**Background**
In isolation wards, staff put on protective clothing for every meal, medicine box and sample that they carry. Hospitals want a self-driving delivery robot with a closed cabinet to make these trips through existing corridors, doors and lifts.

**Goals**
- Carry 100 kg behind a locked door: three boxes of 400 x 300 x 120 mm, one above another, each taken out without moving the others. The lowest level takes 60 kg, the two above 20 kg each.
- Drive at 1 m/s for 6 hours between charges, and charge itself at a dock.
- Climb a 1:12 ramp and cross a 10 mm lift sill with full load.
- Stop for people, obstacles and stairs; from full speed on a level floor, within 500 mm.
- Let staff choose the destination on a touch screen.

**Constraints**
- At most 1,200 mm long, 700 wide and 1,500 high. It must turn round within a 1,300 mm circle.
- At most 190 kg empty.
- An emergency stop button of the 22 mm kind (IEC 60947-5-1).
- A 200 N push on screen, handle or stop button does no harm and doesn't tip the robot.
- If power fails, one person with a key can take out the cargo and push the robot away.
- Wiped with disinfectant every day, inside and out. A cup spilled on top must not reach the electronics.
- 300 robots a year, at a build cost of no more than 9,000 euros each, with tooling spread over three years.
- The maker builds metal cabinets and equipment covers. It can't pay for large steel moulds, and two fitters assemble each robot with hand tools.

---

**What a ramp and a lift car ask**

At the limits of the brief the robot weighs 290 kg loaded. On a 1:12 ramp, with 2% rolling loss and 0.3 m/s² in hand, it needs 290 x (9.81/12 + 0.2 + 0.3) = 380 N. With two driven wheels of 180 mm, that is 17 N m each.

The turning circle decides where they stand. With the driven wheels 350 mm behind the middle, the front corners would sweep about 1,760 mm. Amidships, the sweep is 1,100 mm. So two wheels in the middle steer by their difference in speed, and four castors carry the corners.

**Grip that grows with the cargo**

Six wheels on a rigid frame would leave the drive wheels hanging at a sill. Sprung drive wheels are the usual cure. But springs that press with the 1,000 N wanted under load would take some 60% of an empty robot's weight, and their force changes over every bump.

Instead, each drive wheel shares a rocker with the front castor on its side. Both rockers turn on one 25 mm axle, 170 mm ahead of the wheels and 180 mm above the floor, and swing 5 degrees each way between rubber buffers. The treads carry 34 to 37% of the weight by estimate, loaded or empty, so the ramp needs a friction of 0.36 to 0.39.

The axle's place settles two more things:
- A 10 mm sill pushes a 75 mm castor back and up through its centre. That line passes about 19 mm above the axle, so the push presses the tread down.
- The body, with its weight about 10 mm behind the wheels and 400 mm high, lifts its rear castors at 9.81 x 180/220 = 8.0 m/s² when empty. With 100 kg against the cabinet's back wall that falls to an estimated 6.9. The quick stop uses 1.5.

**Motor, gearbox and wheel in one line**

A 400 W servo gives 1.27 N m at 3,000 rpm. Through a 28:1 planetary gearbox that makes 107 rpm, or 1.0 m/s, and 30 N m after losses, against the 17 needed. The gearbox's own bearings take 3 kN; a tread carries about 480 N. So the hub bolts straight to the output flange, and there is no second shaft to line up.

The rocker is 20 mm aluminium plate, cut by laser. Both bores and the castor's seat are milled in one set-up, which keeps wheel and pivot parallel. The polyurethane rubber tread is moulded onto a turned aluminium hub.

**A steel skeleton round a stainless box**

The chassis is one 6 mm steel plate with four bends: low in the middle for the drivers, raised at both ends over the castors. Four 25 mm posts, and the two that hold the rockers' axle, carry a 4 mm deck, on which a frame of 25 x 2 mm square tube is welded. Under the plate, between the rear castors, hangs 10 kg of ballast: 170 mm of 150 x 50 mm flat steel on four screws.

The cabinet is stainless steel, with 1 mm walls, because it is wiped with disinfectant. It is 391 mm wide and 486 high inside. Its floor lies flat on the deck, so the thin sheet doesn't have to span under 60 kg. It slides in from the front, and 4 mm shims take up what welding leaves out of true.

Two lift-out shelves make three levels. Drawers would need three pairs of slides. One front door serves all three levels.

The cabinet is some 640 mm deep, a box only 400. So on each level a welded ridge, 10 mm high, keeps the box against the back wall, where its weight holds the rear castors down. Even without friction it holds up to 9.81/2 x 10/17 = 2.9 m/s². A box slides in over the ridge and drops behind it; over an upright lip, 60 kg would have to be lifted.

**A door that must not lie about being shut**

The front leans back 5.3 degrees and the hinge with it, so the door swings to below 90 degrees and stays open beyond, up to its stop at 110. A 6 mm foam gasket closes to 4.2 mm. A solenoid bolt with 8 mm throw locks it, also without power. The robot sets off only when the bolt's own contact says that it is out; a door switch alone would also close on a door that merely rests on its gasket.

**Covers without large moulds**

Injection-moulded flanks are out, and hand-laid glass fibre costs hours of sanding. So most covers curve one way only and are cut from flat ABS and bent hot. Flanks, rear bumper, console and screen shell are vacuum-formed. The hollow top rim is rotation-moulded polyethylene. Only the small frame behind the rear flap gets an injection mould.

Polyethylene alone is too soft for the handle, so a bent steel tube under the rim takes the pull. The screen stands on a cast aluminium stalk, bolted through the rim to a steel bridge. A steel V behind the stop button carries a blow to the frame.

**Seeing, stopping and being pushed**

A safety scanner looks out of a slot across the front and both flanks. Contact edges cover both ends; the front one sits on a steel rail bolted to the chassis. Four sensors look down for stairs, and thirteen ultrasonic ones cover the sides and ends. A safety controller orders the quick stop and is the brakes' only supply. A tilt sensor beside it tells it of ramps.

Behind a flap at the rear, a knob lifts both brakes by cable. The cargo door's release lies behind the keyed hatch.

**Power and leads**

Six hours at 220 W take 1,320 Wh. The 48 V, 40 Ah pack holds 1,920 and lies low behind the motors. Contact strips in the rear bumper meet the dock. Leads run from the rear electronics tray through a tray under the deck and drop through its windows to their plugs. Motor leads hang in loops that follow the rockers.

**Building and reaching it**

The fitters bolt the ballast under the chassis, join both rockers on their axle, lower them into the chassis, add battery tray and scanner, then the welded frame, and slide in the cabinet. Battery, electronics and covers follow; stalk and screen come last. Screws, plugs and glue join them, so hand tools do; the two fitters' hours are to be timed.

For service, the hatch unlocks, tips out 12 degrees and lifts off. The battery slides out to the rear, once the rear bumper, its strap and its stop are off. The motors lie 36 mm apart and their shafts enter the gearboxes by 26, so either can be drawn in place.

**Check against the brief**

- Boxes: met. The opening is 360 mm wide, and at least 138 mm stays free above a shelf's lip. Strength at 60, 20 and 20 kg: to be tested. So is the pull that draws 60 kg out over the ridge, an estimated 320 N at a friction of 0.2.
- Speed: met, 1.0 m/s. Six hours: to be tested, with 1,920 Wh against 1,320.
- Ramp: met for torque, 17 of 30 N m. Grip on wet floors: to be tested.
- Sill: missed from rest. At the estimated 279 kg loaded, the front castors carry about 950 N and ask 880 N of push, while the treads grip 560 at a friction of 0.6. It must be taken rolling, at an estimated 0.15 to 0.3 m/s; that is to be tested. The miss from rest stays open: by the same sum it takes castors of about 145 mm, and a higher chassis over them. Stopped against a sill, the robot backs off some 200 mm by itself and takes a run, which at 0.3 m/s² brings it to 0.35 m/s. That is left to its software, and to be tested.
- Stop: 1²/(2 x 1.5) = 333 mm, about 430 with 0.1 s of delay; to be tested. Stairs leave little room: the front sensors meet the floor some 470 mm ahead of the castors, so less than 40 mm remain, and the true delay of sensor and controller must be worked out before release. Down the ramp the same stop asks 1.5 + 0.8 = 2.3 m/s², and with ballast and the boxes at the back the treads hold an estimated 1.6 at a friction of 0.6. So the robot slows to 0.4 m/s before it drives down a ramp on its map, and the safety controller, told by the tilt sensor, holds it to that and softens the stop to 0.6 m/s²: it then stands after 0.67 s, just before the brakes fall in at 0.7; to be tested.
- Size: met, 1,040 x 637 x 1,325 mm of 1,200 x 700 x 1,500. Turning circle: met, 1,100 mm of 1,300.
- Mass: to be weighed. A first estimate was 150 kg, but one by pieces comes to about 179 of the 190 allowed, ballast included.
- Stop button and touch screen: met, with a 22.3 mm hole and a 17.3 inch display.
- 200 N push: to be tested, with the boxes pushed home. Without ridges and ballast, 100 kg in the front half of the cabinet would let the rear castors lift at 2.3 m/s². With heights taken from the axle, that is 250 x 2.3 x 270/1,145 = 136 N on the screen's top edge; an empty, braked robot would stand about 205 N there. The ballast adds 10 x 9.81 x 500/1,145 = 43 N, which makes an estimated 248 N empty, about 325 on the handle and 400 on the stop button. With 100 kg behind the ridges it takes 260 x 9.81 x 180/1,145 = 401 N on the screen. Both cost grip: the treads carry an estimated 34% of the loaded weight instead of 38%, so the ramp needs a friction of 380/(0.34 x 290 x 9.81) = 0.39. On a level floor they hold an estimated 1.6 m/s² at a friction of 0.6, barely more than the 1.5 of the quick stop, which must be tested fully loaded.
- Power failure: knob and release are there; the pushing force is to be tested.
- Docking: to be tested with the dock.
- Disinfectant and spills: to be tested. An 8 mm ridge turns a spill towards the notch over the handle.
- Cost: not costed. Parts, labour and a 900th of the tooling have yet to be priced against the 9,000 euros. Hot-bent covers, laser-cut sheet and a single injection mould serve it.
- Known weak spot: the door doesn't latch by itself. It needs a press of about 30 N onto its gasket. Without it the cargo is unlocked and the robot stays put; a softer gasket or a door closer has to cure that.
- Known weak spot: a box that isn't pushed home lies aslant on its ridge, and nothing senses it. With 100 kg left in front like that, 136 + 43 = 179 N on the screen's top edge lift the rear castors, and the 200 N are missed. This needs at least 21 x 1,145/(9.81 x 500) = 4.9 kg more ballast, with the grip worked out again. Until then the screen asks staff at every loading to push each box in until it drops.

design.py (build123d, millimetres) builds the pieces and their assembly, and ends with product, the parts list, where each made piece names the folder of its shop programs. Its other words: bodies: what moves as one, the first standing still; joins: how the copies of a body hold; joints: a tree, each at 0 in the pose drawn; stops: copies that meet at the end of a range; couples: gears, screws, belts and cables; rolls: how it runs on the floor; cables: drawn only; order: each copy with the way it comes from, and how far; show: about six seconds of the product at work; along: threaded on before the wire is fixed; carries: the load of its use; yearly: how many are made in a year; spec: the ratings, loads, sizes and flows of such a product; drives: what moves each axis; tools: tool points with their payload. Part 1 of 5:

FILE: design.py
import functools
import math

from build123d import *


# ======== Skin. +x is forward. A plan is (apex x, crown radius, corner radius, half width).
WALL, BOND = 4, 0.1  # covers, and the glue line between them
SKIRT_Z, SEAM_Z, RIM_Z, SEAM_GAP, RIM_GAP = 48, 889, 1093, 0.6, 2
GREY_Y, WHITE_Y = 298, 318
GREY_PLAN = (-432, 800, 130, GREY_Y)
BULGE_PLAN, BULGE_DRAFT = (-506, 560, 175, GREY_Y - 2.6), 3
BAND_PLAN = (-508, 600, 190, WHITE_Y)
FRONT_PLAN = (0, 1200, 150, WHITE_Y)  # in the leaning frame
NOSE_PLAN = (505, *FRONT_PLAN[1:])
LEAN = 5.3
FRONT = Location((499, 0, 322), (0, -LEAN, 0))  # origin at the foot of the door
FRONT_Y = 230  # the side frames end here
STATION_X, BEVEL_FALL = -262, 3  # the rim's bevel is level behind this x, and falls by these degrees ahead of it
# Foot and crest of the white bevel: (top z, top corner radius, pillar x at the seam, valley radius, radius round the ring)
BEVEL_FOOT, BEVEL_CREST = (984, 62, 62, 42, 280), (1036, 120, 182, 60, 250)
BEVEL_RUNOUT = 232  # degrees round the ring at which the bevel runs straight on
COVE_AT, COVE_SPAN, COVE_W, COVE_DEEP = 288, 52, 20, 1.5  # below the ring the crest goes on as a cove, deepest at this angle and fading both ways
TUCK, WHEEL_WAY = 50, (-100, 200)  # the grey shell reaches so far under the white, but leaves the wheel free
RING_Z, RING_D, DISC_D, RING_T = 302, 414, 378, 5
DISC_GAP, KEEPER, MAGNET_T = 0.5, (DISC_D - 20, DISC_D - 60, 0.5), 2  # a steel ring behind the disc sticks on six magnets
SLOT_X, SLOT_Z, SLOT_H = 226, 206, 68
LAMP_X, LAMP_Z, LAMP_H, LAMP_END_Y, LENS_T = 240, 126, 42, 240, 3
BULGE_Z, BULGE_RISE = 160, 85
BUMPER_TOP, JOINT, BUMPER_LAP = 255, 1, (247, 272)  # the rear bumper is a cover of its own, on a lap
TAIL_Z, TAIL_Y = (144, 130, 102), (108, 132, 244)  # rear lamp: top, foot of the band, foot of the ends; where it widens, is wide, ends
TAIL_FALL = 11  # its top edge falls by this toward the rounded ends
CONTACT_ZS, CONTACT_L, CONTACT_H, CONTACT_T = (73, 107), 70, 10, 12
BEACON_Z, BEACON = 237, (22, 14)
HATCH_Z, HATCH_S, HATCH_R, HATCH_GAP = (304, 848), 315, 22, 2  # S: along the skin from the middle; the seam's edges are square
SILL_S = HATCH_S - HATCH_R - 5  # the band under the hatch is bonded in
HATCH_FEET = (60, 80)  # it stands on the sill on two lugs
FLAP_Z, FLAP_S = (335, 396), 58
HATCH_TIP, HATCH_LIFT = 12, 9  # tipped out by these degrees, it lifts its tongue over the sill
WELL_Y, WELL_Z, WELL_T, WELL_DRAFT, TIP_DEEP, TIP_TOP = 42, (344, 392), 2.5, 1, 8, 354  # the well behind the flap, and the pocket that its foot tips into
PULL_Z, PULL = 800, (96, 12)  # finger recess under the hatch's lock
STOP_Z, LOCK_Z, GRILLE_Z, GRILLE_S, BAFFLE_DEEP = 888, 828, 921, 190, 10
STOP_HOLE = 22.3  # IEC 60947-5-1
GRILLE_HOLE, GRILLE_RINGS = 3, ((0, 1), (8, 6), (15, 12), (22, 16), (29, 16))  # radius, holes
SHELL_SCREW_ZS = (560, 668, 910)  # the lowest lies under the white
SONAR_D, SONAR_HOLE, DIMPLE_D = 16, 16.2, 22  # those in the flanks and the sill lie flush in dimples
BEZEL_D, BEZEL_HOLE, BEZEL_DEEP = 34, 30.2, 4  # the hatch's sensors lie in dishes
SIDE_SONARS = ((299, 722), (299, 696), (290, 283), (314, 283))
HATCH_SONAR_S, HATCH_SONAR_Z, TAIL_SONAR_Z = 162, 662, 284
TRAY_Z, RAIL_W, RIM_R = 1073, 42, 14
BEAD_X, BEAD_YS, BEAD_W, BEAD_H = (-350, 20), (-130, 0, 130), 50, 4  # they stiffen the tray
DAM_X, DAM_H = (44, 78), 8  # a spill stays behind this ridge, and runs off through the notch over the handle
LEDGE_Z, SHOULDER_X = 962, (70, 340)
NOTCH_Y, GRIP_Y, GRIP_W, HAND_W = 152, 104, 28, 26
SCOOP_DEEP, SCOOP_Y, SCOOP_FLARE = 53, 136, 30  # the hollow under the grip opens out to the rear
BAY_X, BAY_Y = 150, 262  # the console's recess
VENT_D, VENT_Z, VENT_YS = 25, 1015, [35 * (k - 6.5) for k in range(14)]  # cooling air enters behind the console
HOOD_T, HOOD_Y, HOOD_BACK, HOOD_GAP, HOOD_FOOT, HOOD_EAR = 1.5, 246, 141, 18, 982, 30  # it comes up under a hood and through a filter
HOOD_SCREWS, HOOD_SEAL, FILTER_Z = [(126, -190), (126, 190)], (8, 1.5), (992, 1036)
RIM_FLANGE, RIM_DRAFT = 34, 3
CONSOLE_TOP, CONSOLE_X, CONSOLE_Y, CONSOLE_R, CONSOLE_BEVEL, TUB_T = 1054, (180, 416), 256, 45, 25, 3
CAMERA_Z, CAMERA_YS = 1020, (-30, 0, 30)
SCREEN_W, SCREEN_H, SCREEN_R, SCREEN_TILT, GLASS_T, SCREEN_T = 432, 254, 18, 54, 7, 22
SCREEN = Location((181, 0, 1222), (0, SCREEN_TILT, 0)) * Rot(0, 0, 90)  # the glass faces +z, +y is up the slope
SCREEN_SCREWS = [(x, y) for x in (-196, 196) for y in (-107, 107)]
MOUNT_W, MOUNT_V, MOUNT_T = 160, (-62, 36), 6
MOUNT_SCREWS = [(x, y) for x in (-60, 60) for y in (22, -53)]
NECK_W, NECK_V = 140, (-34, 12)
NECK_SCREWS, NECK_PORT = [(x, sum(NECK_V) / 2) for x in (-48, 48)], (22, sum(NECK_V) / 2)
STALK_X, STALK_W, STALK_TOP, STALK_KNEE, STALK_NOSE = (89, 137), 216, 1203, 1152, (151, 1174)
STALK_COVER = (196, 1082, 1175, 2)  # width, foot, top, thickness
COVER_SCREWS, COVER_TAP = [(-90, 1168), (90, 1168), (0, 1146), (-90, 1111), (0, 1111), (90, 1111)], 10
FOOT_SCREWS, FOOT_T = [(x, y) for x in (95, 123) for y in (-122, 122)], 6
REAR_EDGE, FRONT_EDGE, EDGE_CAP = (272, 9, 42, 68), (292, 14, 42, 84), 3  # contact edges: y of the ends, thickness, foot, top
EDGE_RAIL_T, EDGE_RAIL_GAP = 4, 1  # the front one lies on a steel rail, clear of the covers

# ======== Chassis and drive but for the wheels
PLATE_T, PLATE_Z, RAISED_Z, STEP_X, PLATE_Y = 6, 36, 100, 241, 274
WHEEL_D, WHEEL_W, TRACK, HUB_D = 180, 50, 500, 148
AXLE_Z, WHEEL_Y = WHEEL_D / 2, (TRACK / 2 - WHEEL_W / 2, TRACK / 2 + WHEEL_W / 2)
# Each side's drive wheel and front castor share a rocker, so the treads carry their share of any load.
# Its axle lies so low that a sill's push on the castor doesn't lift the tread, and so far forward that in a stop the rear castors stay down
ROCKER_AT, ROCKER_T, ROCK, AXLE_D, LEAD_IN = (170, 180), 20, 5, 25, 0.5  # x and z of the rockers' axle; degrees each way
LOBE_R, EYE_R, ROCKER_TAIL, ROCKER_NOSE = 52, 42, (-112, 106), 128
ROCKER_BACK, ROCKER_KNEE = ((-18, 142), (74, 150)), (ROCKER_AT[0] + EYE_R, 153)  # the back is low, and a motor passes out over it
BUFFER_D, BUFFER_H, BUFFER_XS = 25, 20, (-80, 215)
HOUSING_D, HOUSING_L, HOUSING_PCD, FLANGE_D, FLANGE_T = 40, 70, 56, 72, 8
BUSH_D, BUSH_L, BUSH_FLANGE, BUSH_T, END_PLAY = 28, 21.5, 35, 1.5, 0.2  # ISO 3547 flanged bush
AXLE_POST, AXLE_SEAT, AXLE_POST_PITCH, AXLE_POST_TAP, SPACER = (40, 25), 12, 24, 22, (30, 26)
SEAT_T, SEAT_PITCH, SEAT_TAP = 6, 26, 19
MOTOR_FACE, MOTOR_L, MOTOR_SHAFT, MOTOR_PCD, RATIO = 162, 144, 26, 70, 28
MOTOR_END = MOTOR_FACE - MOTOR_L  # the motors lie more than a shaft's length apart, so either is drawn off its gearbox in the robot
REDUCER_FLANGE, REDUCER_PCD, REDUCER_SCREWS, PILOT_D = (94, 10), 82, 8, 70
HUB_SEAT, HUB_PILOT, HUB_PCD, HUB_SCREWS = 262, 32, 46, 6
LEVER_Y, LEVER_L, LEVER_T, LEVER_SWING, KNOB_PULL = MOTOR_END + 36, 86, 6, 9, 27  # the brakes' hand levers, and the knob that draws them together
CASTOR_X, CASTOR_Y, CASTOR_D, CASTOR_TRAIL, CASTOR_PLATE, CASTOR_PITCH = 350, 200, 75, 30, 78, 58
CASTOR_WINDOW, ROCKER_SLOT, LOBE_WAY, WHEEL_WINDOW = (120, 88), (30, 62), (64, 147), 212  # room in the chassis for the rockers, and for the motors' flanges while the buffers give; the slot by its width and floor
POST_D, POST_X, POST_Y = 25, 205, 245
BATTERY, BATTERY_X, BATTERY_SHEET = (270, 300, 130), -193, 2  # it slides out to the rear, under the hatch's sill
STRAP_X, STRAP_Y, STRAP_W, STRAP_EAR, PAD, PAD_GAP, PAD_Y = -282, 164, 50, 172, (40, 30, 5), 3.5, 125
REST_X, REST_Y, REST_W, REST_T = -85, 140, 40, 4
BACKSTOP_W, BACKSTOP_LEG, BACKSTOP_SCREWS = 240, 34, [(-350, -100), (-350, 100)]
BALLAST, BALLAST_X = (150, 170, 50), -330  # flat steel between the rear castors; it keeps them down when the screen is pushed
BALLAST_SCREWS = [(BALLAST_X + x, y) for x in (-55, 55) for y in (-60, 60)]
REST_SCREWS, EARTH_SCREW = [(REST_X, -REST_Y - 20), (REST_X, REST_Y + 20)], (-275, 215)
SCANNER_X, SCANNER_Z, SCANNER_D, SCANNER_PLATE_T, CUSHION_L = 437, 120, 66, 6, 9.5
REAR_DROPS = [(-443, -162), (-443, 162)]
# The slot's liner stands on the chassis and hangs from the deck by bonded posts
LEDGE_POSTS, ROOF_POSTS, SLOT_POST_D = [(x, side * y) for x, y in ((290, 130), (445, 74), (428, 228)) for side in (-1, 1)], [(405, -238), (405, 238)], 18
SLOT_ROOM = SLOT_H + 4
LEVELLERS = [(365, 0), (452, -50), (452, 50)]
SCANNER_SCREWS = [(x, y) for x in (392, 458) for y in (-25, 25)]
CONTACT_SCREWS, CONTACT_LEAD, CONTACT_TAP, CONTACT_FOOT = (0, 27), -27, 9.5, [(-455, -25), (-455, 25)]
CONTACT_BLOCK_T, LEAD_SLEEVE, TERMINAL_T, LOCK_WASHER = 17, (8, 4.3, 17.5), 0.8, (7.6, 4.1, 0.9)  # the leads are clamped on copper, not on the plastic
EDGE_Y, EDGE_Z, EDGE_PORT_D = 95, 58, 20  # where the contact edges' leads come in
EDGE_PORTS = [(-408, -163), (400, EDGE_Y)]  # the charging leads pass the first, beside the battery's way out
BRACKET_S, BRACKET_W, BRACKET_T, BRACKET_DEEP, BRACKET_Z, BRACKET_SCREWS = 152, 60, 3, (26, 68), (48, 78), (36, 58)  # the rail's brackets

# ======== Frame, cabinet and door
DECK_Z, DECK_T, DECK_X, DECK_Y = 331, 4, (-222, 428), 293.5
TOP_Z, TOP_T, TOP_X, TOP_LIP = 846, 3, 372, (-226, 886)  # the rear edge is turned up, so nothing runs off it onto the rack
STRUT_T, STRUT_Z, STRUT_NOSE, STRUT_FEET, STRUT_SCREW = 2, (862, 910), 20, (150, 195), (178, 874)  # a steel V from that lip takes a blow on the stop button
TUBE, TUBE_WALL, TUBE_R, UPRIGHT_XS, UPRIGHT_Y, SIDE_POST_TOP = 25, 2, 3, (-205, 350), 214, 930
FLOOR_Z = DECK_Z + DECK_T
RIVET_HEAD = 1  # what is screwed to a tube stands off by its rivet nuts' heads
SIDE_POST_Y = GREY_Y - WALL - RIVET_HEAD - TUBE / 2
SHIM_T, SHIM_W, LINER_HOLE, PLAY_HOLE = 4, 20, 9, 7  # the welded cabinet slides in clear of frame and welds; shims and wide holes take up what is out
LINER_T, LINER_Y, LINER_BACK, LINER_TOP = 1, UPRIGHT_Y - TUBE / 2 - RIVET_HEAD - SHIM_T, -216, 823
SHELF_ZS, SHELF_X, SHELF_Y, SHELF_T, ANGLE, ANGLE_L = (500, 662), (-208, 372), 176, 1.5, (40, 20), 572  # a shelf passes level between the far jamb and the open door
SHELF_PIN, SHELF_PIN_XS, SHELF_PIN_IN, SHELF_PIN_HOLE = (6, 8), (-240, 240), 29, 9  # pins welded under a shelf drop into its rails
BOX_STOP, BOX_STOP_X = (280, 10, 17, 30), 198  # a ridge keeps each box against the back wall: width, height, and its runs behind and before the crest
DOOR_H, DOOR_Y, DOOR_DEEP, DOOR_SWING, RIB_T = 525, 227, 58, 110, 6
PIVOT, PIN_D, PIN_L, PIVOT_NUT, BOLT_AT, BOLT_THROW, BOLT_FLANGE = (-31, -204), 5.94, 6, 6.5, (-36, 120), 8, 6
STRIKER, STRIKER_AT = (16, 14), (BOLT_AT[0] + 1.6, BOLT_AT[1])  # an acetal bush, on which the bolt slides under load
DOOR_MAGNET = (BOLT_AT[0] - 8, BOLT_AT[1] - 20)  # tells the bolt's reed switch that the door is shut
STILE_Y, STILE_W, STILE_END = 178.5, 14, 9  # two stiles close the door to a box that doesn't twist
STOP_R, STOP_FROM, STOP_SLOT, ARM_R, ARM_END = 100, 95, 7.5, (88, 138), 214  # the stay: radii and degrees about the pivot
ARM_WAY = (-55, -126, -66, 7.5)  # its slot in the portal: front, both ends, top
GASKET_T, GASKET_GAP, PORTAL_T, OPENING = 6, 4.2, 4, (180, 22, 506)  # half width, foot, top; the gasket lies inboard of the pivot, so the pan comes down on it flat
GASKET = [(2 * OPENING[0] + more, OPENING[2] - OPENING[1] + more, r) for more, r in ((20, 14), (0, 6))]  # outside and inside
PORTAL_U = -DOOR_DEEP - GASKET_GAP - PORTAL_T
PAN_Y, PAN_LIP, PAN_RETURN, PAN_SCREWS = 198, 33, 9, [(-45, y) for y in (-160, 0, 160)]
BROW_W, LINTEL_W, BROW_SONAR_S = (-80, -3), (528, 567), 60
DROP_S, DROP_W, DROP_TILT, DROP_BACK, DROP_THREAD, HOLDER_D = 215, -62, 45, 14, 22, 18  # the stair sensors in the brow see the floor 470 ahead of the castors
RISER_X, RISER_Y, RISER_D = 60, 268, 40
TRUNK_X, TRUNK_YS, TRUNK_ZS, LANE = -335, (-166, -116, -66, 0, 66, 116, 166), (294, 308), 7  # the harness: four lanes through each hole in the rack
FEED, PACK_TOP = (-292, 190), 256  # the battery's lead passes the rack's floor here, at this height over the pack
# A tray under the deck's rails carries the harness forward, side by side in lanes; the leads drop through its windows
RAIL_Y, DUCT_T, DUCT_X, DUCT_SCREW_XS, DUCT_LANE = 130, 3, (-205, 315), (-180, 60, 300), 8
DUCT_Z, DUCT_WINDOWS = DECK_Z - TUBE - RIVET_HEAD, ((-110, -55, 68), (80, 130, 117), (180, 225, 84))  # its top; a window's ends and half width
DUCT_SCREWS = [(x, side * RAIL_Y) for side in (-1, 1) for x in DUCT_SCREW_XS]
# Push-in ties hold the other leads; the lamps' pass over the wheels close under the deck
TIE_HOLE, TIE_LOOP, TIE_UP, TIE_Y = 6.5, 9, 7.5, 279  # how far the loop's middle stands off the plate
DECK_TIES = [(x, side * TIE_Y) for side in (-1, 1) for x in (-170, -70, 30, 130)]
TAIL_TIE, NOSE_TIE, SCANNER_TIE, EDGE_TIE = (-300, 240), (300, 258), (275, 78), (310, EDGE_Y)
CHASSIS_TIES = [(x, side * y) for x, y in (TAIL_TIE, NOSE_TIE, SCANNER_TIE) for side in (-1, 1)] + [EDGE_TIE]
CORE_Y, CORE_X, CORE_R = 200, (-415, 42), 75  # a steel hoop under the tray takes what pulls on the handle: the rim is bolted to it along the grip
TALL_PILLARS, GRIP_SCREWS = [(x, y) for x in (-170, 30) for y in (-CORE_Y, CORE_Y)], [(CORE_X[0], y) for y in (-108, -36, 36, 108)]
CORE_SCREWS = TALL_PILLARS + GRIP_SCREWS  # their sleeves, and the stalk's foot, are bedded in silicone
SHORT_PILLARS, PILLAR_D, CONSOLE_PORT = [(260, -150), (260, 150)], 16, (260, 0)
LIMITER_HOLE, LIMITER_T, LID_POST = 9.5, 1.1, 85  # steel sleeves take the screws' load through the plastics
BRIDGE_X, BRIDGE_Y, BRIDGE_W, BRIDGE_T, BRIDGE_FOOT = 109, 142, 52, 6, 50
STALK_PORT = (BRIDGE_X, NECK_PORT[0])
BRIDGE_FEET = [(x, y) for x, _ in FOOT_SCREWS[::2] for y in (-BRIDGE_Y - 34, BRIDGE_Y + 34)]
RACK_T, RACK_Y, RACK_TOP, RACK_LIP = 4, UPRIGHT_Y + 12, 815, (-385, 402)
RACK_X = UPRIGHT_XS[0] - TUBE / 2 - RIVET_HEAD - RACK_T
RACK_SCREWS = [(y, z) for y in (-UPRIGHT_Y, UPRIGHT_Y) for z in (390, 780)]
FAN_AT, FAN_PITCH, FAN_T, GUARD_T = (-270, 0), 71.5, 25, 1  # it blows down, and the air leaves under the skirt
BAFFLE_T, BAFFLE_GAP, BAFFLE_LAP = 2, 2, 12
CONTROL_BOARD, POWER_BOARD, BOARD_T, BOARD_EDGE, STANDOFF = (170, 100), (120, 60), 1.6, 5, 8
CONTROL_ROWS = (("lamps left", "sonars sill", "bolt", "charge", "fan", "safety", "lamps right", "can"), ("sonars left", "supply", "computer", "release", "spare", "beacon", "sonars rear", "sonars right"))
CONTROL_PORTS = {name: (18 * (k - 3.5), y) for row, y in zip(CONTROL_ROWS, (-42, 42)) for k, name in enumerate(row)}
POWER_PORTS = {name: (24 * (k - 1.5), -20) for k, name in enumerate(("supply", "computer", "control", "relay"))}
# Each duty has a plug of its own section, so no lead fits where it would do harm; signal plugs also carry their socket's coding pin
SECTIONS = {"power": (21, 10), "charge": (16, 8), "motor": (17, 12), "branch": (10, 4), "supply": (13, 6), "encoder": (14, 4), "bus": (8, 8), "signal": (10, 7),
            "network": (11.7, 8), "usb": (8.4, 2.6)}  # RJ45 and USB-C
SHROUD, PORT_GAP, PORT_H, PLUG_H = 3, 5, 8, 10
LAMP_BOARD, LAMP_PADS = (80, 24), (-33, 33)
BLOCK_W, BLOCK_H, BLOCK_DEEP, BLOCK_HOLE = 40, 16, 36, 27  # fixing blocks, bonded inside the covers in a fixture; wide holes let the seams be set
WASHERS = {4: (12, 1), 5: (15, 1)}  # ISO 7093, captive on their screws
WELD_NUTS = {4: (9, 3.5, 6), 6: (11, 5, 8), 8: (14, PIVOT_NUT, 10.5)}  # DIN 929: flats, height, and the hole that takes the collar
COVER_POSTS = ((280, 360), (235, 795))  # x, z: they are screwed from inside the cabinet, so a side frame comes off with the rim in place
BIG = 1400
LOW = (Align.CENTER, Align.CENTER, Align.MIN)
HIGH = (Align.CENTER, Align.CENTER, Align.MAX)
OUT = Mode.SUBTRACT


def polar(centre, radius, degrees):
    return (centre[0] + radius * math.cos(math.radians(degrees)), centre[1] + radius * math.sin(math.radians(degrees)))


def corner_of(plan):
    """Centre x of a plan's corner arcs, and the angle in radians at which they leave the crown."""
    apex, crown, corner, half = plan
    turn = math.asin((half - corner) / (crown - corner))
    return apex - (-1 if apex < 0 else 1) * (crown - (crown - corner) * math.cos(turn)), turn


def knees(plan):
    """How far along the skin the corner begins and ends."""
    turn = corner_of(plan)[1]
    return plan[1] * turn, plan[1] * turn + plan[2] * (math.pi / 2 - turn)


def run_to(plan, y):
    """How far along the skin its corner reaches that y."""
    return knees(plan)[0] + plan[2] * (math.asin((y - plan[3] + plan[2]) / plan[2]) - corner_of(plan)[1])


def along(plan, s, inset=0.0):
    """The point s along the skin from the middle toward +y, and the outward normal there."""
    apex, crown, corner, half = plan
    way, side, (cx, turn), (s1, s2) = -1 if apex < 0 else 1, math.copysign(1, s), corner_of(plan), knees(plan)
    if abs(s) <= s1:
        angle, x, y, radius = abs(s) / crown, apex - way * crown, 0, crown
    else:
        angle, x, y, radius = min(turn + (abs(s) - s1) / corner, math.pi / 2), cx - way * max(abs(s) - s2, 0), half - corner, corner
    normal = (way * math.cos(angle), side * math.sin(angle))
    return (x + (radius - inset) * normal[0], side * y + (radius - inset) * normal[1]), normal


def on_skin(plan, s, z, inset=0.0):
    """A place on the skin: z points out of it, y up."""
    (x, y), (nx, ny) = along(plan, s, inset)
    return Plane((x, y, z), x_dir=(-ny, nx, 0), z_dir=(nx, ny, 0)).location


def on_flank(side, x, y, z):
    """The same on a flat flank; side is -1 on the right."""
    return Plane((x, side * y, z), x_dir=(-side, 0, 0), z_dir=(0, side, 0)).location


def spot(place):
    return (place.position.X, place.position.Y)


# ======== Places of what repeats
SIDES = (-1, 1)
TURNS = [Rot(0, 0, 180), Rot(0, 0, 0)]  # right and left drive module
AXLES = [turn * Location((0, 0, AXLE_Z), (-90, 0, 0)) for turn in TURNS]  # z runs out along the axle
ROCKER_Y = (CASTOR_Y - ROCKER_T / 2, CASTOR_Y + ROCKER_T / 2)
PIVOTS = [Pos(ROCKER_AT[0], 0, ROCKER_AT[1]) * turn * Rot(-90, 0, 0) for turn in TURNS]  # z runs out along the rockers' axle
HOUSING_Y = (CASTOR_Y - HOUSING_L / 2, CASTOR_Y + HOUSING_L / 2)
AXLE_POST_Y = HOUSING_Y[1] + BUSH_T + END_PLAY  # its inner face
AXLE_POST_SCREWS = [(ROCKER_AT[0] + s * AXLE_POST_PITCH / 2, side * (AXLE_POST_Y + AXLE_POST[1] / 2)) for side in SIDES for s in SIDES]
BUFFERS = [(x, side * CASTOR_Y) for side in SIDES for x in BUFFER_XS]
SEAT_XS = [k * SEAT_PITCH for k in (-1, 0, 1)]
POSTS = [(x, side * POST_Y) for side in SIDES for x in (-POST_X, POST_X)]
CASTORS = [(x, side * CASTOR_Y) for side in SIDES for x in (-CASTOR_X, CASTOR_X)]
CASTOR_BOLTS = [polar(at, CASTOR_PITCH / math.sqrt(2), a) for at in CASTORS for a in (45, 135, 225, 315)]
REAR_CASTOR_BOLTS = [at for at in CASTOR_BOLTS if at[0] < 0]
STRAP_SCREWS = [(STRAP_X + x, side * STRAP_Y) for side in SIDES for x in (-14, 14)]
PLATE_TOP, RAISED_TOP, BAY_Z = PLATE_Z + PLATE_T, RAISED_Z + PLATE_T, TOP_Z + TOP_T
FLIP, GLUED = Rot(0, 0, 180), WALL + BOND
RISERS = [(RISER_X, side * RISER_Y) for side in SIDES]
TRUNKS = [(TRUNK_X, y) for y in TRUNK_YS]


def in_crown(plan, s, z):
    """Where a fixing block's corners touch the inside of a crowned cover."""
    return on_skin(plan, s, z, WALL + BLOCK_W ** 2 / 8 / plan[1])


# Fixing blocks with inserts, each with the thickness of the plate that it is screwed to
FRAME_BLOCKS = [(on_flank(side, 190, WHITE_Y - GLUED, PLATE_TOP), PLATE_T) for side in SIDES]
SHELL_BLOCKS = [(on_flank(side, x, GREY_Y - GLUED, z) * FLIP, t) for side in SIDES for x, z, t in ((STATION_X, DECK_Z, DECK_T), (-150, TOP_Z, TOP_T))]
TAIL_BLOCKS = [(place, PLATE_T) for side in SIDES for place in (in_crown(BULGE_PLAN, side * 80, RAISED_TOP), Pos(STATION_X, side * GREY_Y) * Rot(0, 0, side * BULGE_DRAFT) * on_flank(side, -26, -GLUED, RAISED_TOP))]
NOSE_BLOCKS = [(in_crown(NOSE_PLAN, side * 105, RAISED_TOP), PLATE_T) for side in SIDES]
LAMP_BLOCKS = [(on_skin(plan, side * run_to(plan, y), RAISED_TOP, inset), PLATE_T) for plan, y, inset in ((NOSE_PLAN, 304, 16), (BULGE_PLAN, 228, 24)) for side in SIDES]
BLOCKS = FRAME_BLOCKS + SHELL_BLOCKS + TAIL_BLOCKS + NOSE_BLOCKS + LAMP_BLOCKS
IN_BLOCK = Location((0, 0, -BLOCK_HOLE), (90, 0, 0))
COVER_POST_L, COVER_POST_ENDS = WHITE_Y - GLUED - LINER_Y, [on_flank(-side, x, -LINER_Y, z) for side in SIDES for x, z in COVER_POSTS]
SILL_W, HEADER_W = -1 - PORTAL_T, DOOR_H + 2 + PORTAL_T  # outer faces of the portal's flanges
BROW_BLOCKS = [in_crown(FRONT_PLAN, s, SILL_W) * FLIP for s in (-175, 0, 175)]  # one beside each stair sensor
LINTEL_BLOCKS = [in_crown(FRONT_PLAN, s, HEADER_W) for s in (-120, 120)]
PORTAL_BLOCKS = BROW_BLOCKS + LINTEL_BLOCKS
LEDGE_POST_ENDS, ROOF_POST_ENDS = [Location((*at, RAISED_TOP), (180, 0, 0)) for at in LEDGE_POSTS], [Pos(*at, DECK_Z) for at in ROOF_POSTS]
INSERTS = [place * IN_BLOCK for place in [place for place, _ in BLOCKS] + [FRONT * place for place in BROW_BLOCKS]] + COVER_POST_ENDS + LEDGE_POST_ENDS + ROOF_POST_ENDS
BOLT_SCREWS = [(BOLT_AT[0], BOLT_AT[1] + y) for y in (-20, 20)]
SILL_SCREWS = BOLT_SCREWS + [spot(place * IN_BLOCK) for place in BROW_BLOCKS]  # countersunk, and reached with the door open
STOP_PIN = polar(PIVOT, STOP_R, STOP_FROM)
PIVOT_NUTS = [FRONT * Location((*at, w), (turn, 0, 0)) for at, w, turn in ((PIVOT, SILL_W, 180), (PIVOT, HEADER_W, 0), (STOP_PIN, SILL_W, 180))]
RACK = Plane((RACK_X, 0, 0), x_dir=(0, -1, 0), z_dir=(-1, 0, 0)).location  # x runs to the right, y up
CONTROL_AT, POWER_AT = RACK * Pos(0, 625, STANDOFF), RACK * Pos(-110, 520, STANDOFF)
FAN_SCREWS = [(FAN_AT[0] + s * FAN_PITCH / 2, FAN_AT[1] + s * FAN_PITCH / 2) for s in SIDES]
RACK_FLOOR = FLOOR_Z + 6 + RACK_T / 2
# Main switch, reset, brake knob and hand charger's socket in the flap's well; the door's release knob lies outside it, behind the keyed hatch
SWITCHES = [Location((RACK_LIP[0] - RACK_T / 2, y, z), (0, -90, 0)) for y, z in ((30, 381), (-30, 363), (-10, 381), (10, 363), (-125, 376))]
# Bought boxes: (length, width, height, {y of a row: {socket: its plug}}), and where they stand; each has two screw lugs
DRIVER = (130, 90, 36, {0: {"encoder": "encoder", "motor": "motor", "supply": "power", "safety": "signal", "bus in": "bus", "bus out": "bus"}})
CONTACTOR = (76, 40, 58, {-11: {"pole a": "power", "pole b": "power", "coil": "signal"}})
GUARD = (90, 40, 50, {-11: {"right": "power", "in": "power", "left": "power"}})
FUSE = (76, 30, 30, {-6: {"in": "power", "drives": "power", "branch": "branch"}})
RELAY = (132, 70, 45, {y: {name: "supply" if name == "supply" else "signal" for name in names} for y, names in (
    (26, ("supply", "rear edge", "status", "stop", "release", "reset")),
    (13, ("tilt",)),
    (0, ("left rear drop", "left drop", "front edge", "scanner", "right drop", "right rear drop")),
    (-26, ("left drive", "left brake", "contactor 1", "contactor 2", "right brake", "right drive")))})
COMPUTER = (180, 125, 55, {-53: {"supply": "supply", "screen": "network", "control": "usb", "camera": "usb", "scanner": "network"}})
SCREEN_PC = (150, 100, 36, {-41: {"supply": "supply", "network": "network", "right speaker": "signal", "left speaker": "signal", "display": "usb", "reader": "usb"}})
CONVERTER_24 = (120, 76, 36, {-29: {"in": "branch", "out": "supply", "loop": "branch"}})
CONVERTER_12 = (120, 76, 36, {-29: {"in": "branch", "out": "supply"}})
TILT = (50, 40, 25, {0: {"out": "signal"}})
COVER_SOCKET = (54, 16, 14, {0: dict.fromkeys(("feed", "branch", "cover"), "signal")})  # stuck on; here the covers' leads are unplugged
LUG, LUG_T = 7, 2
DRIVERS = [Pos(140, side * 125, PLATE_TOP) for side in SIDES]
CONTACTORS = [Pos(176, y, PLATE_TOP) for y in (54, 0, -54)]
GUARD_AT, FUSE_AT, SCREEN_PC_AT = Location((85, 0, PLATE_TOP), (0, 0, 90)), RACK * Pos(-160, 720), Pos(-70, 0, BAY_Z)
COMPUTER_AT, RELAY_AT, CONVERTER_24_AT, CONVERTER_12_AT = RACK * Pos(0, 748), RACK * Pos(105, 520), RACK * Pos(-105, 432), RACK * Pos(105, 432)
TILT_AT = RACK * Pos(135, 615)
COVER_SOCKETS = [Pos(180, side * 278, FLOOR_Z) for side in SIDES] + [Pos(-CASTOR_X, CASTOR_Y, RAISED_TOP) * FLIP]
BASE_UNITS = {**{f"Servo driver-{k}": (DRIVER, at) for k, at in enumerate(DRIVERS, 1)}, **{f"Contactor-{k}": (CONTACTOR, at) for k, at in enumerate(CONTACTORS, 1)}, "Bus guard-1": (GUARD, GUARD_AT)}
RACK_UNITS = {"Navigation computer-1": (COMPUTER, COMPUTER_AT), "Converter 24 V-1": (CONVERTER_24, CONVERTER_24_AT), "Converter 12 V-1": (CONVERTER_12, CONVERTER_12_AT), "Safety relay-1": (RELAY, RELAY_AT), "Fuse box-1": (FUSE, FUSE_AT), "Tilt sensor-1": (TILT, TILT_AT)}
TOP_UNITS = {"Screen computer-1": (SCREEN_PC, SCREEN_PC_AT)}
STUCK_UNITS = {f"Cover socket-{k}": (COVER_SOCKET, at) for k, at in enumerate(COVER_SOCKETS, 1)}
BATTERY_AT = Pos(BATTERY_X, 0, RAISED_TOP + BATTERY_SHEET)
# The other sockets: {socket: (its plug, its floor)}
BATTERY_PORTS = {name: (kind, Location((-BATTERY[0] / 2, 32 * (k - 2), 90), (0, -90, 0)))
                 for k, (name, kind) in enumerate({"dock": "charge", "data": "bus", "hand charger": "charge", "switch": "signal", "out": "power"}.items())}
MOTOR_PORTS = {name: (kind, Location((0, -30, MOTOR_END + y), (90, 0, 0))) for name, kind, y in (("encoder", "encoder", 11), ("brake", "signal", 54), ("stator", "motor", 103))}
SCANNER_PORTS = {name: (kind, Location((SCANNER_X - 59, y, SCANNER_Z + 22), (0, -90, 0))) for name, kind, y in (("data", "network", -14), ("safety", "signal", 14))}
DISPLAY_PORT = Location((*NECK_PORT, TUB_T - SCREEN_T + PORT_H), (180, 0, 0))


def lugs(units):
    return [place * Pos(s * (size[0] / 2 + LUG), 0, LUG_T) for size, place in units.values() for s in SIDES]


def unit_ports(size):
    """A unit's sockets, side by side in their rows."""
    ports = {}
    for y, row in size[3].items():
        pitches = [SECTIONS[kind][0] + SHROUD + PORT_GAP for kind in row.values()]
        for k, (name, kind) in enumerate(row.items()):
            ports[name] = (kind, Pos(sum(pitches[:k]) + (pitches[k] - sum(pitches)) / 2, y, size[2] - PORT_H))
    return ports


def board_holes(size):
    """The corners; the control board has two more between its rows of sockets."""
    return [(x * (size[0] / 2 - BOARD_EDGE), y * (size[1] / 2 - BOARD_EDGE)) for x in SIDES for y in SIDES] + [(0, y * 31) for y in SIDES] * (size == CONTROL_BOARD)


# Every socket, as {(owner, socket): (its plug, its floor)}
SOCKETS = [(owner, unit_ports(size), place) for owner, (size, place) in (BASE_UNITS | RACK_UNITS | TOP_UNITS | STUCK_UNITS).items()]
SOCKETS += [(f"Motor {name}-{k}", {name: port}, axle) for k, axle in enumerate(AXLES, 1) for name, port in MOTOR_PORTS.items()]
SOCKETS += [("Battery-1", BATTERY_PORTS, BATTERY_AT), ("Scanner body-1", SCANNER_PORTS, Location()), ("Display-1", {"in": ("usb", DISPLAY_PORT)}, SCREEN)]
PORTS = {(owner, name): (kind, place * floor) for owner, ports, place in SOCKETS for name, (kind, floor) in ports.items()}
BASE_LUGS, RACK_LUGS, TOP_LUGS = lugs(BASE_UNITS), lugs(RACK_UNITS), lugs(TOP_UNITS)
BOARD_SCREWS = [place * Pos(*at) for size, place in ((CONTROL_BOARD, CONTROL_AT), (POWER_BOARD, POWER_AT)) for at in board_holes(size)]
LAMP_BOARDS = [place * Pos(0, LAMP_BOARD[1] / 2 + 2) for place, _ in LAMP_BLOCKS]
FLAP_MAGNETS = [on_skin(GREY_PLAN, side * (FLAP_S - 8), FLAP_Z[1] - 16, WALL) * Rot(180, 0, 0) for side in SIDES]
FLANK_SONARS = [on_flank(side, x, WHITE_Y, z) for side in SIDES for x, z in SIDE_SONARS]
BEZELS = [on_skin(GREY_PLAN, side * HATCH_SONAR_S, HATCH_SONAR_Z) for side in SIDES]
HATCH_SONARS = [place * Pos(0, 0, -BEZEL_DEEP - BOND) for place in BEZELS]
TAIL_SONAR = on_skin(GREY_PLAN, 0, TAIL_SONAR_Z)
BROW_SONARS = [on_skin(FRONT_PLAN, side * BROW_SONAR_S, -45) for side in SIDES]
SUNK = Pos(0, 0, (SONAR_D + 4 - DIMPLE_D) / 2)
SONAR_PLACES = [place * SUNK for place in FLANK_SONARS] + HATCH_SONARS + [TAIL_SONAR * SUNK] + [FRONT * place for place in BROW_SONARS]
BROW_DROPS, BEAM = [on_skin(FRONT_PLAN, side * DROP_S, DROP_W) for side in SIDES], Rot(DROP_TILT, 0, 0)
DROP_SENSORS = [Pos(*at, RAISED_TOP) for at in REAR_DROPS] + [FRONT * place * BEAM * Location((0, 0, -DROP_BACK - DROP_THREAD), (180, 0, 0)) for place in BROW_DROPS]
BRACKETS = [on_skin(NOSE_PLAN, side * BRACKET_S, 0) for side in SIDES]
BRACKET_HOLES = [spot(place * Pos(0, 0, -deep)) for place in BRACKETS for deep in BRACKET_SCREWS]
GRILLES = [on_skin(GREY_PLAN, side * GRILLE_S, GRILLE_Z) for side in SIDES]
GRILLE_HOLES = [on_skin(GREY_PLAN, side * s, z) for side in SIDES for r, count in GRILLE_RINGS for s, z in (polar((GRILLE_S, GRILLE_Z), r, 360 * k / count) for k in range(count))]
SHELL_SCREWS = [on_flank(side, 0, GREY_Y, z) for side in SIDES for z in SHELL_SCREW_ZS]
RING_SCREW_ZS = (365, 450)
LOCK_AT, STOP_AT = on_skin(GREY_PLAN, 0, LOCK_Z), on_skin(GREY_PLAN, 0, STOP_Z)
STRUT_SCREWS = [Location((TOP_LIP[0], side * STRUT_SCREW[0], STRUT_SCREW[1]), (0, -90, 0)) for side in SIDES]
SHELF_SCREWS = [on_flank(-side, x, -(LINER_Y - LINER_T - TUBE_WALL), z - 12) for z in SHELF_ZS for side in SIDES for x in UPRIGHT_XS]
SHELF_PINS = [(sum(UPRIGHT_XS) / 2 + x, side * (LINER_Y - LINER_T - SHELF_PIN_IN)) for side in SIDES for x in SHELF_PIN_XS]
SHIMS = [place * Pos(0, 0, -TUBE_WALL - LINER_T - SHIM_T) for place in SHELF_SCREWS]
RIVET_NUTS = {5: SHIMS + [RACK * Pos(*at, -RACK_T) for at in RACK_SCREWS],
              4: [on_flank(side, 0, GREY_Y - WALL, z) for side in SIDES for z in SHELL_SCREW_ZS + RING_SCREW_ZS]
              + [Location((*at, DUCT_Z), (180, 0, 0)) for at in DUCT_SCREWS] + [Pos(*at, TRAY_Z + RIVET_HEAD) for at in HOOD_SCREWS]}


def block_holes(z):
    """Screw holes for the fixing blocks that lie on a plate's face at height z."""
    return [spot(place * IN_BLOCK) for place, _ in BLOCKS if abs(place.position.Z - z) < 0.1]


# Tapped holes of the plates: {thread: [(x, y)]}
CHASSIS_TAPS = {4: [spot(p) for p in BASE_LUGS], 6: REST_SCREWS + BUFFERS}
RAISED_TAPS = {4: CONTACT_FOOT, 5: [EARTH_SCREW], 6: STRAP_SCREWS + BACKSTOP_SCREWS + BRACKET_HOLES + BALLAST_SCREWS, 12: REAR_DROPS}
COMPUTER_FEET = [spot(p) for p in TOP_LUGS]  # these and the bridge's have nuts welded under the top plate


# ======== Shared bodies and sketches
def block(x0, x1, y0, y1, z0, z1):
    return Solid.make_box(abs(x1 - x0), abs(y1 - y0), abs(z1 - z0), Plane((min(x0, x1), min(y0, y1), min(z0, z1))))


def bores(d, spots, z0=-BIG / 2, z1=BIG):
    """Upright holes to take away."""
    return [Solid.make_cylinder(d / 2, z1 - z0, Plane((x, y, z0))) for x, y in spots]


def piercings(d, places, deep=20):
    """Holes along the z of each place."""
    return [Solid.make_cylinder(d / 2, 2 * deep, Plane((0, 0, -deep))).moved(place) for place in places]


def countersinks(d, places):
    """Seats of ISO 10642 screws, with their clearance holes."""
    head, clear = 2.25 * d, {4: 4.5, 6: 6.6}[d]
    return [spun([(0, 0), (head, 0), (clear, (clear - head) / 2), (clear, -10), (0, -10)]).moved(place) for place in places]


def dimples(places):
    """Holes for sensors, each with its countersink."""
    return [spun([(0, 1), (DIMPLE_D + 2, 1), (SONAR_HOLE, (SONAR_HOLE - DIMPLE_D) / 2), (SONAR_HOLE, -20), (0, -20)]).moved(place) for place in places]


def outline(plan, back, inset=0.0, z=0.0, half=None):
    """A plan as a sketch at height z, closed straight across at x = back, where it may be wider."""
    wide = (half or plan[3]) - inset
    s1, s2 = knees(plan)
    at = lambda s: along(plan, s, inset)[0]
    with BuildSketch(Plane.XY.offset(z)) as sketch:
        with BuildLine():
            ThreePointArc(at(-s1), at(0), at(s1))
            ThreePointArc(at(s1), at((s1 + s2) / 2), at(s2))
            Polyline(at(s2), (back, wide), (back, -wide), at(-s2))
            ThreePointArc(at(-s2), at(-(s1 + s2) / 2), at(-s1))
        make_face()
    return sketch.sketch


def prism(plan, back, inset, z0, z1):
    with BuildPart() as part:
        extrude(outline(plan, back, inset, z0), amount=z1 - z0, dir=(0, 0, 1))
    return part.part


def strip(plan, inset, thick, s0, s1, z0, z1):
    """A curved wall that follows a plan from s0 to s1, with square ends."""
    stops = [s0, *sorted(side * k for k in knees(plan) for side in SIDES if s0 < side * k < s1), s1]
    with BuildPart() as wall:
        with BuildSketch(Plane.XY.offset(z0)):
            with BuildLine():
                for depth in (inset, inset + thick):
                    for a, b in zip(stops, stops[1:]):
                        points = [along(plan, s, depth)[0] for s in (a, (a + b) / 2, b)]
                        if abs(a + b) / 2 > knees(plan)[1]:
                            Line(points[0], points[2])
                        else:
                            ThreePointArc(*points)
                for s in (s0, s1):
                    Line(along(plan, s, inset)[0], along(plan, s, inset + thick)[0])
            make_face()
        extrude(amount=z1 - z0, dir=(0, 0, 1))
    return wall.part


def folded(plane, points, thick, radius, width):
    """Bent sheet, its middle line through the points, width wide about the plane."""
    ways = [(Vector(b) - Vector(a)).normalized() for a, b in zip(points, points[1:])]
    lefts = [Vector(-w.Y, w.X) for w in ways]
    mitres = [lefts[0], *((a + b) / (1 + a.dot(b)) for a, b in zip(lefts, lefts[1:])), lefts[-1]]
    faces = {side: [Vector(p) + m * (side * thick / 2) for p, m in zip(points, mitres)] for side in SIDES}
    with BuildPart() as sheet:
        with BuildSketch(plane) as section:
            with BuildLine():
                Polyline(*faces[-1], *faces[1][::-1], close=True)
            make_face()
            for k in range(1, len(points) - 1):
                inner = 1 if ways[k - 1].cross(ways[k]).Z > 0 else -1
                for side, r in ((inner, radius), (-inner, radius + thick)):
                    fillet(section.vertices().sort_by_distance(faces[side][k])[0], r)
        extrude(amount=width / 2, both=True)
    return sheet.part


def turned(*steps):
    """A round body about z from steps (diameter, from z, to z)."""
    with BuildPart() as body:
        for d, z0, z1 in steps:
            with Locations((0, 0, z0)):
                Cylinder(d / 2, z1 - z0, align=LOW)
    return body.part

def sleeve(outer, inner, z0, z1):
    with BuildPart() as ring:
        with BuildSketch(Plane.XY.offset(z0)):
            Circle(outer / 2)
            Circle(inner / 2, mode=OUT)
        extrude(amount=z1 - z0)
    return ring.part


def spun(profile):
    """A body of revolution about z from (diameter, z) corners."""
    with BuildPart() as body:
        with BuildSketch(Plane.XZ):
            with BuildLine():
                Polyline(*[(d / 2, z) for d, z in profile], close=True)
            make_face()
        revolve(axis=Axis.Z)
    return body.part


# ======== White side frames
def grey_zone(bevel, y, grow=0.0):
    """What lies behind one line of the white bevel, as a sketch at y on the right side."""
    top, r1, pillar, r2, ring = bevel
    fall, lean = math.radians(BEVEL_FALL), math.radians(LEAN)
    x_at = lambda z, r: pillar + (SEAM_Z - z) * math.tan(lean) - r / math.cos(lean)
    z1, z2 = top, RING_Z + ring
    for _ in range(20):  # centres of the top corner and of the valley
        z1 = top - (x_at(z1, r1) - STATION_X) * math.tan(fall) - r1 / math.cos(fall)
        z2 = RING_Z + math.sqrt((ring + r2) ** 2 - x_at(z2, r2) ** 2)
    c1, c2, c3 = (x_at(z1, r1), z1), (x_at(z2, r2), z2), (0, RING_Z)
    touch = math.degrees(math.atan2(z2 - RING_Z, c2[0]))
    leave = polar(c3, ring - grow, BEVEL_RUNOUT)
    foot = (leave[0] + leave[1] * math.tan(math.radians(BEVEL_RUNOUT - 180)), 0)
    with BuildSketch(Plane.XZ.offset(y)) as sketch:
        with BuildLine():
            Polyline(leave, foot, (-BIG / 2, 0), (-BIG / 2, top + grow), (STATION_X, top + grow), polar(c1, r1 + grow, 90 - BEVEL_FALL))
            ThreePointArc(*(polar(c1, r1 + grow, a) for a in (90 - BEVEL_FALL, 45, LEAN)))
            Line(polar(c1, r1 + grow, LEAN), polar(c2, r2 + grow, LEAN))
            ThreePointArc(*(polar(c2, r2 + grow, a) for a in (LEAN, -45, touch - 180)))
            ThreePointArc(*(polar(c3, ring - grow, a) for a in (touch, 150, BEVEL_RUNOUT)))
        make_face()
    return sketch.sketch


@functools.cache
def bevel_scoop(inset):
    """Taken from the white body, it leaves the bevel on the right side."""
    grow = 0.4 * inset
    with BuildPart() as scoop:
        loft([grey_zone(BEVEL_FOOT, GREY_Y + WALL + SEAM_GAP - inset, grow), grey_zone(BEVEL_CREST, WHITE_Y + 1 - inset, grow)], ruled=True)
    return scoop.part


@functools.cache
def grey_core(grow):
    with BuildPart() as core:
        extrude(grey_zone(BEVEL_FOOT, BIG / 2, grow), amount=BIG, dir=(0, 1, 0))
    return core.part


def cove():
    """A flat V round the ring's crest, tilted so that it sinks in on one side only."""
    crest, fade = BEVEL_CREST[4], math.cos(math.radians(COVE_SPAN))
    tilt = math.degrees(math.asin(COVE_DEEP / crest / (1 - fade)))
    vee = spun([(2 * crest, 0), (2 * (crest + COVE_W), 2 * COVE_DEEP), (2 * (crest - COVE_W), 2 * COVE_DEEP)])
    return vee.moved(Pos(0, 0, COVE_DEEP * fade / (1 - fade)) * Rot(0, 0, COVE_AT + 180) * Rot(0, -tilt, 0))


@functools.cache
def side_body(inset):
    """The right flank as one solid; with an inset, the room behind it."""
    with BuildPart() as body:
        add(prism(FRONT_PLAN, -900, inset, -400, 800).moved(FRONT))
        add(block(-BIG, BIG, -BIG, BIG, SLOT_Z, SEAM_Z + 30), mode=Mode.INTERSECT)
        add(prism(NOSE_PLAN, -400, inset, SKIRT_Z - 30, SLOT_Z))
        add(block(-310, BIG, -BIG, 20 - FRONT_Y, 0, BIG), mode=Mode.INTERSECT)
        add(bevel_scoop(inset), mode=OUT)
        seat = RING_D / 2 + 0.5 + 0.41 * inset
        with Locations(on_flank(-1, 0, WHITE_Y - inset - RING_T, RING_Z)):
            Cone(seat, seat + RING_T + 1, RING_T + 1, align=LOW, mode=OUT)  # seat of ring and disc
        fillet(body.edges().filter_by(GeomType.CIRCLE).filter_by(lambda e: abs(e.radius - seat - RING_T) < 0.01), 10 - inset)
        add(cove().moved(on_flank(-1, 0, WHITE_Y - inset, RING_Z)), mode=OUT)
    return body.part


def side_windows():
    """Scanner slot, lamp window and the ring's light slots, as a sketch on the flank."""
    lamp_end = along(NOSE_PLAN, run_to(NOSE_PLAN, LAMP_END_Y), WALL)[0][0]
    with BuildSketch(Plane.XZ.offset(FRONT_Y - 1)) as sketch:
        with Locations((SLOT_X + 200, SLOT_Z)):
            SlotOverall(400, SLOT_H)
        with Locations(((LAMP_X + lamp_end) / 2, LAMP_Z)):
            RectangleRounded(lamp_end - LAMP_X, LAMP_H, 16)
        for start in range(5, 360, 60):
            SlotArc(Edge.make_circle((RING_D + DISC_D) / 4 - 3, Plane((0, RING_Z, 0)), start, start + 50), 18)
    return sketch.sketch


@functools.cache
def make_right_frame():
    with BuildPart() as frame:
        add(side_body(0))
        add(block(-BIG, BIG, -BIG, -FRONT_Y, SKIRT_Z, SEAM_Z - RIM_GAP), mode=Mode.INTERSECT)
        add(side_body(WALL), mode=OUT)
        add(grey_core(0.5), mode=OUT)
        extrude(side_windows(), amount=100, dir=(0, -1, 0), mode=OUT)
        add(dimples(FLANK_SONARS[:4]), mode=OUT)
        add(piercings(4.5, [on_flank(-1, 0, WHITE_Y, z) for z in RING_SCREW_ZS]), mode=OUT)
    return frame.part


def make_left_frame():
    with BuildPart() as frame:
        add(make_right_frame())
        mirror(about=Plane.XZ, mode=Mode.REPLACE)
    return frame.part


def make_light_ring():
    with BuildPart() as ring:
        with BuildSketch():
            Circle(RING_D / 2)
            Circle(DISC_D / 2 + DISC_GAP, mode=OUT)
        extrude(amount=RING_T)
    return ring.part


def make_disc():
    with BuildPart() as disc:
        Cylinder(DISC_D / 2, RING_T - 2, align=LOW)
    return disc.part


def make_disc_keeper():
    """Holds the disc over the side frame's screws; a suction cup pulls it off."""
    return sleeve(*KEEPER[:2], 0, KEEPER[2])


def shoulder(inset):
    """The rim's top as seen from the side."""
    start, land = SHOULDER_X
    with BuildSketch(Plane.XZ.offset(BIG / 2)) as sketch:
        with BuildLine():
            Polyline((start, RIM_Z), (-BIG / 2, RIM_Z), (-BIG / 2, SEAM_Z - 50), (BIG / 2, SEAM_Z - 50), (BIG / 2, LEDGE_Z), (land, LEDGE_Z))
            TangentArc((start, RIM_Z), (land, LEDGE_Z), tangent=(1, 0))
        make_face()
        fillet(sketch.vertices().sort_by_distance((land, LEDGE_Z, 0))[0], 25)
        if inset:
            offset(amount=-inset)
    return sketch.sketch


def under_handle(inset):
    """What the rim's bevel leaves free round the rear."""
    z0, z1 = BEVEL_FOOT[0] + 0.35 * inset, BEVEL_CREST[0] + 0.35 * inset
    with BuildPart() as room:
        add(block(-BIG / 2, STATION_X, -BIG / 2, BIG / 2, z0, z1))
        foot, crest = ((plan[0] + inset / 8, *plan[1:]) for plan in (GREY_PLAN, BAND_PLAN))
        loft([outline(foot, 0, inset - WALL - SEAM_GAP, z0), outline(crest, 0, inset - 1, z1)], ruled=True, mode=OUT)
    return room.part


def rim_recesses(inset):
    """Tray, notch over the handle, hand hole, hand scoop and the console's bay."""
    deep, slant = RIM_Z - TRAY_Z + 1, 0.41 * inset
    apex, crown = BAND_PLAN[:2]
    with BuildPart() as tray:
        loft([outline(BAND_PLAN, BAY_X + 50, RAIL_W + deep - slant, TRAY_Z - inset), outline(BAND_PLAN, BAY_X + 50, RAIL_W - slant, TRAY_Z - inset + deep)], ruled=True)
        with BuildSketch(Plane.YZ.offset(apex - 10)):
            with Locations((0, TRAY_Z - inset + deep / 2)):
                Trapezoid(2 * (NOTCH_Y + slant), deep, 45, rotation=180)
        extrude(amount=130)
        with BuildSketch(Plane.XY.offset(TRAY_Z - inset)):
            with Locations([(sum(BEAD_X) / 2, y) for y in BEAD_YS]):
                SlotOverall(BEAD_X[1] - BEAD_X[0] - 2 * slant, BEAD_W - 2 * slant)
        extrude(amount=BEAD_H, taper=45, mode=OUT)
        with BuildSketch(Plane.XZ):
            with Locations((sum(DAM_X) / 2, TRAY_Z - inset + DAM_H / 2)):
                Trapezoid(DAM_X[1] - DAM_X[0] - 2 * slant, DAM_H, 45)
        extrude(amount=WHITE_Y, both=True, mode=OUT)
    with BuildPart() as hand:
        reach = math.degrees(math.asin((GRIP_Y - HAND_W / 2) / crown))
        with BuildSketch(Plane.XY.offset(SEAM_Z)):
            SlotArc(Edge.make_circle(crown - GRIP_W - HAND_W / 2, Plane((apex + crown, 0, 0)), 180 - reach, 180 + reach), HAND_W + 2 * inset)
        extrude(amount=RIM_Z - SEAM_Z + 5)
    with BuildPart() as scoop:
        with BuildSketch(Plane.XY.offset(BEVEL_FOOT[0] - 40)):
            with Locations((apex, 0)):
                flare, depth = math.radians(SCOOP_FLARE), SCOOP_DEEP + inset
                Trapezoid(2 * (SCOOP_Y + inset / math.cos(flare) + depth * math.tan(flare)), 2 * depth, 90 - SCOOP_FLARE, rotation=-90)
        extrude(amount=BEVEL_CREST[0] - BEVEL_FOOT[0] + 42 + inset, taper=RIM_DRAFT)
        fillet(scoop.edges(), 8 + inset)
    with BuildPart() as bay:
        with BuildSketch(Plane.XY.offset(RIM_Z + 20)):
            with Locations((BAY_X + 250, 0)):
                Rectangle(2 * (252 + inset), 2 * (BAY_Y + 2 + inset))
        extrude(amount=LEDGE_Z - RIM_Z - 20 - inset, taper=RIM_DRAFT)
        fillet(bay.edges(), 8 + inset)
    return [tray.part, hand.part, scoop.part, bay.part]


@functools.cache
def rim_body(inset):
    """The top rim as one solid; with an inset, the room in it."""
    with BuildPart() as body:
        add(prism(FRONT_PLAN, -600, inset, 400, 900).moved(FRONT))
        add(block(STATION_X, 0, inset - WHITE_Y, WHITE_Y - inset, SEAM_Z - 20, RIM_Z + 20))
        add(prism(BAND_PLAN, STATION_X, inset, SEAM_Z - 20, RIM_Z + 20))
        add(block(-BIG, BIG, -BIG, BIG, SEAM_Z + inset, BIG), mode=Mode.INTERSECT)
        extrude(shoulder(inset), amount=BIG, dir=(0, 1, 0), mode=Mode.INTERSECT)
        top = body.edges().filter_by(lambda e: e.bounding_box().min.Z > LEDGE_Z - inset - 1)
        fillet(top - top.filter_by(Axis.Y), RIM_R - inset)
        add(grey_core(inset), mode=OUT)
        ahead = bevel_scoop(inset) & block(STATION_X, BIG, -BIG, BIG, 0, BIG)
        add([ahead, ahead.mirror(Plane.XZ)], mode=OUT)
        add(under_handle(inset), mode=OUT)
        add(rim_recesses(inset), mode=OUT)
    return body.part


def rim_opening():
    """The underside is routed out, leaving a flange."""
    with BuildSketch() as sketch:
        add(outline(GREY_PLAN, TOP_X, RIM_FLANGE))
        fillet(sketch.vertices().group_by(Axis.X)[-1], 60)
    return sketch.sketch


RIM_HOLES = {LIMITER_HOLE: FOOT_SCREWS + CORE_SCREWS + SHORT_PILLARS, 22: [STALK_PORT, CONSOLE_PORT], 6: HOOD_SCREWS}


def rim_level(x):
    """The floor of the tray, or of the console's bay."""
    return TRAY_Z if x < BAY_X else LEDGE_Z


@functools.cache
def make_rim():
    with BuildPart() as rim:
        add(rim_body(0))
        add(rim_body(WALL), mode=OUT)
        with BuildPart(mode=OUT):
            extrude(rim_opening(), amount=BEVEL_FOOT[0] + 2 * WALL, dir=(0, 0, 1))
            add(block(BAY_X - 3 * WALL, BIG, -BIG, BIG, SEAM_Z + 2 * WALL, BIG), mode=OUT)
        for d, spots in RIM_HOLES.items():
            add([bores(d, [at], rim_level(at[0]) - 2 * WALL)[0] for at in spots], mode=OUT)
        add(piercings(VENT_D, [Location((BAY_X, y, VENT_Z), (0, 90, 0)) for y in VENT_YS], 3 * WALL), mode=OUT)
    return rim.part


HOOD_Z = TRAY_Z + RIVET_HEAD


def bay_x(z):
    """x of the bay's rear wall at height z."""
    return BAY_X - 2 + (RIM_Z + 20 - z) * math.tan(math.radians(RIM_DRAFT))


def make_vent_hood():
    """Lies on a seal along the tray's edge and hangs down past the vents; it lifts out with its filter."""
    z, ear = HOOD_Z + HOOD_T / 2, HOOD_SCREWS[0][0] - HOOD_EAR / 2
    with BuildPart() as hood:
        add(folded(Plane.XZ, [(HOOD_BACK, z), *((bay_x(h) + HOOD_GAP + HOOD_T / 2, h) for h in (z, HOOD_FOOT))], HOOD_T, 2, 2 * HOOD_Y))
        with BuildSketch(Plane.XY.offset(HOOD_Z)):
            with Locations([((ear + BAY_X) / 2, y) for _, y in HOOD_SCREWS]):
                RectangleRounded(BAY_X - ear, HOOD_EAR, 6)
        extrude(amount=HOOD_T)
        add(bores(4.5, HOOD_SCREWS), mode=OUT)
    return hood.part


def make_air_filter():
    """Fills the hood in front of the vents."""
    with BuildPart() as mat:
        with BuildSketch(Plane.XZ):
            Polygon(*((bay_x(z) + x, z) for x, zs in ((0, FILTER_Z[::-1]), (HOOD_GAP, FILTER_Z)) for z in zs), align=None)
        extrude(amount=HOOD_Y, both=True)
    return mat.part


# ======== Grey shell, hatch and rear bumper
def hatch_patch(gap):
    """The hatch's outline, through the skin."""
    (z0, z1), edge = HATCH_Z, HATCH_S - gap
    with BuildPart() as patch:
        add(strip(GREY_PLAN, -5, 15, -SILL_S, SILL_S, z0 + gap, z1 - gap))
        for side in SIDES:
            with BuildSketch(Plane(on_skin(GREY_PLAN, side * edge, (z0 + z1) / 2, 20))):
                with Locations((side * 32, 0)):
                    RectangleRounded(64, z1 - z0 - 2 * gap, HATCH_R - gap)
            extrude(amount=25)
    return patch.part


@functools.cache
def make_grey_shell():
    end = knees(GREY_PLAN)[1] + 450
    with BuildPart() as shell:
        add(strip(GREY_PLAN, 0, WALL, -end, end, SKIRT_Z, BEVEL_FOOT[0] + 10))
        with BuildPart(mode=Mode.INTERSECT):
            add(grey_core(TUCK))
            add(block(-BIG, BIG, -BIG, BIG, SEAM_Z - RIM_GAP, BIG), mode=OUT)
            add(grey_core(-RIM_GAP))
        add([block(-BIG, STATION_X + JOINT, -BIG, BIG, 0, BUMPER_TOP + JOINT), block(WHEEL_WAY[0], BIG, -BIG, BIG, 0, WHEEL_WAY[1])], mode=OUT)
        add([hatch_patch(0), strip(GREY_PLAN, -5, 15, -SILL_S, SILL_S, 0, HATCH_Z[0])], mode=OUT)
        add(piercings(STOP_HOLE, [STOP_AT]) + piercings(4.5, SHELL_SCREWS), mode=OUT)
        add(piercings(GRILLE_HOLE, GRILLE_HOLES), mode=OUT)
    return shell.part


def make_hatch_sill():
    with BuildPart() as sill:
        add(strip(GREY_PLAN, 0, WALL, BOND - SILL_S, SILL_S - BOND, BUMPER_TOP + JOINT, HATCH_Z[0]))
        add(dimples([TAIL_SONAR]), mode=OUT)
    return sill.part
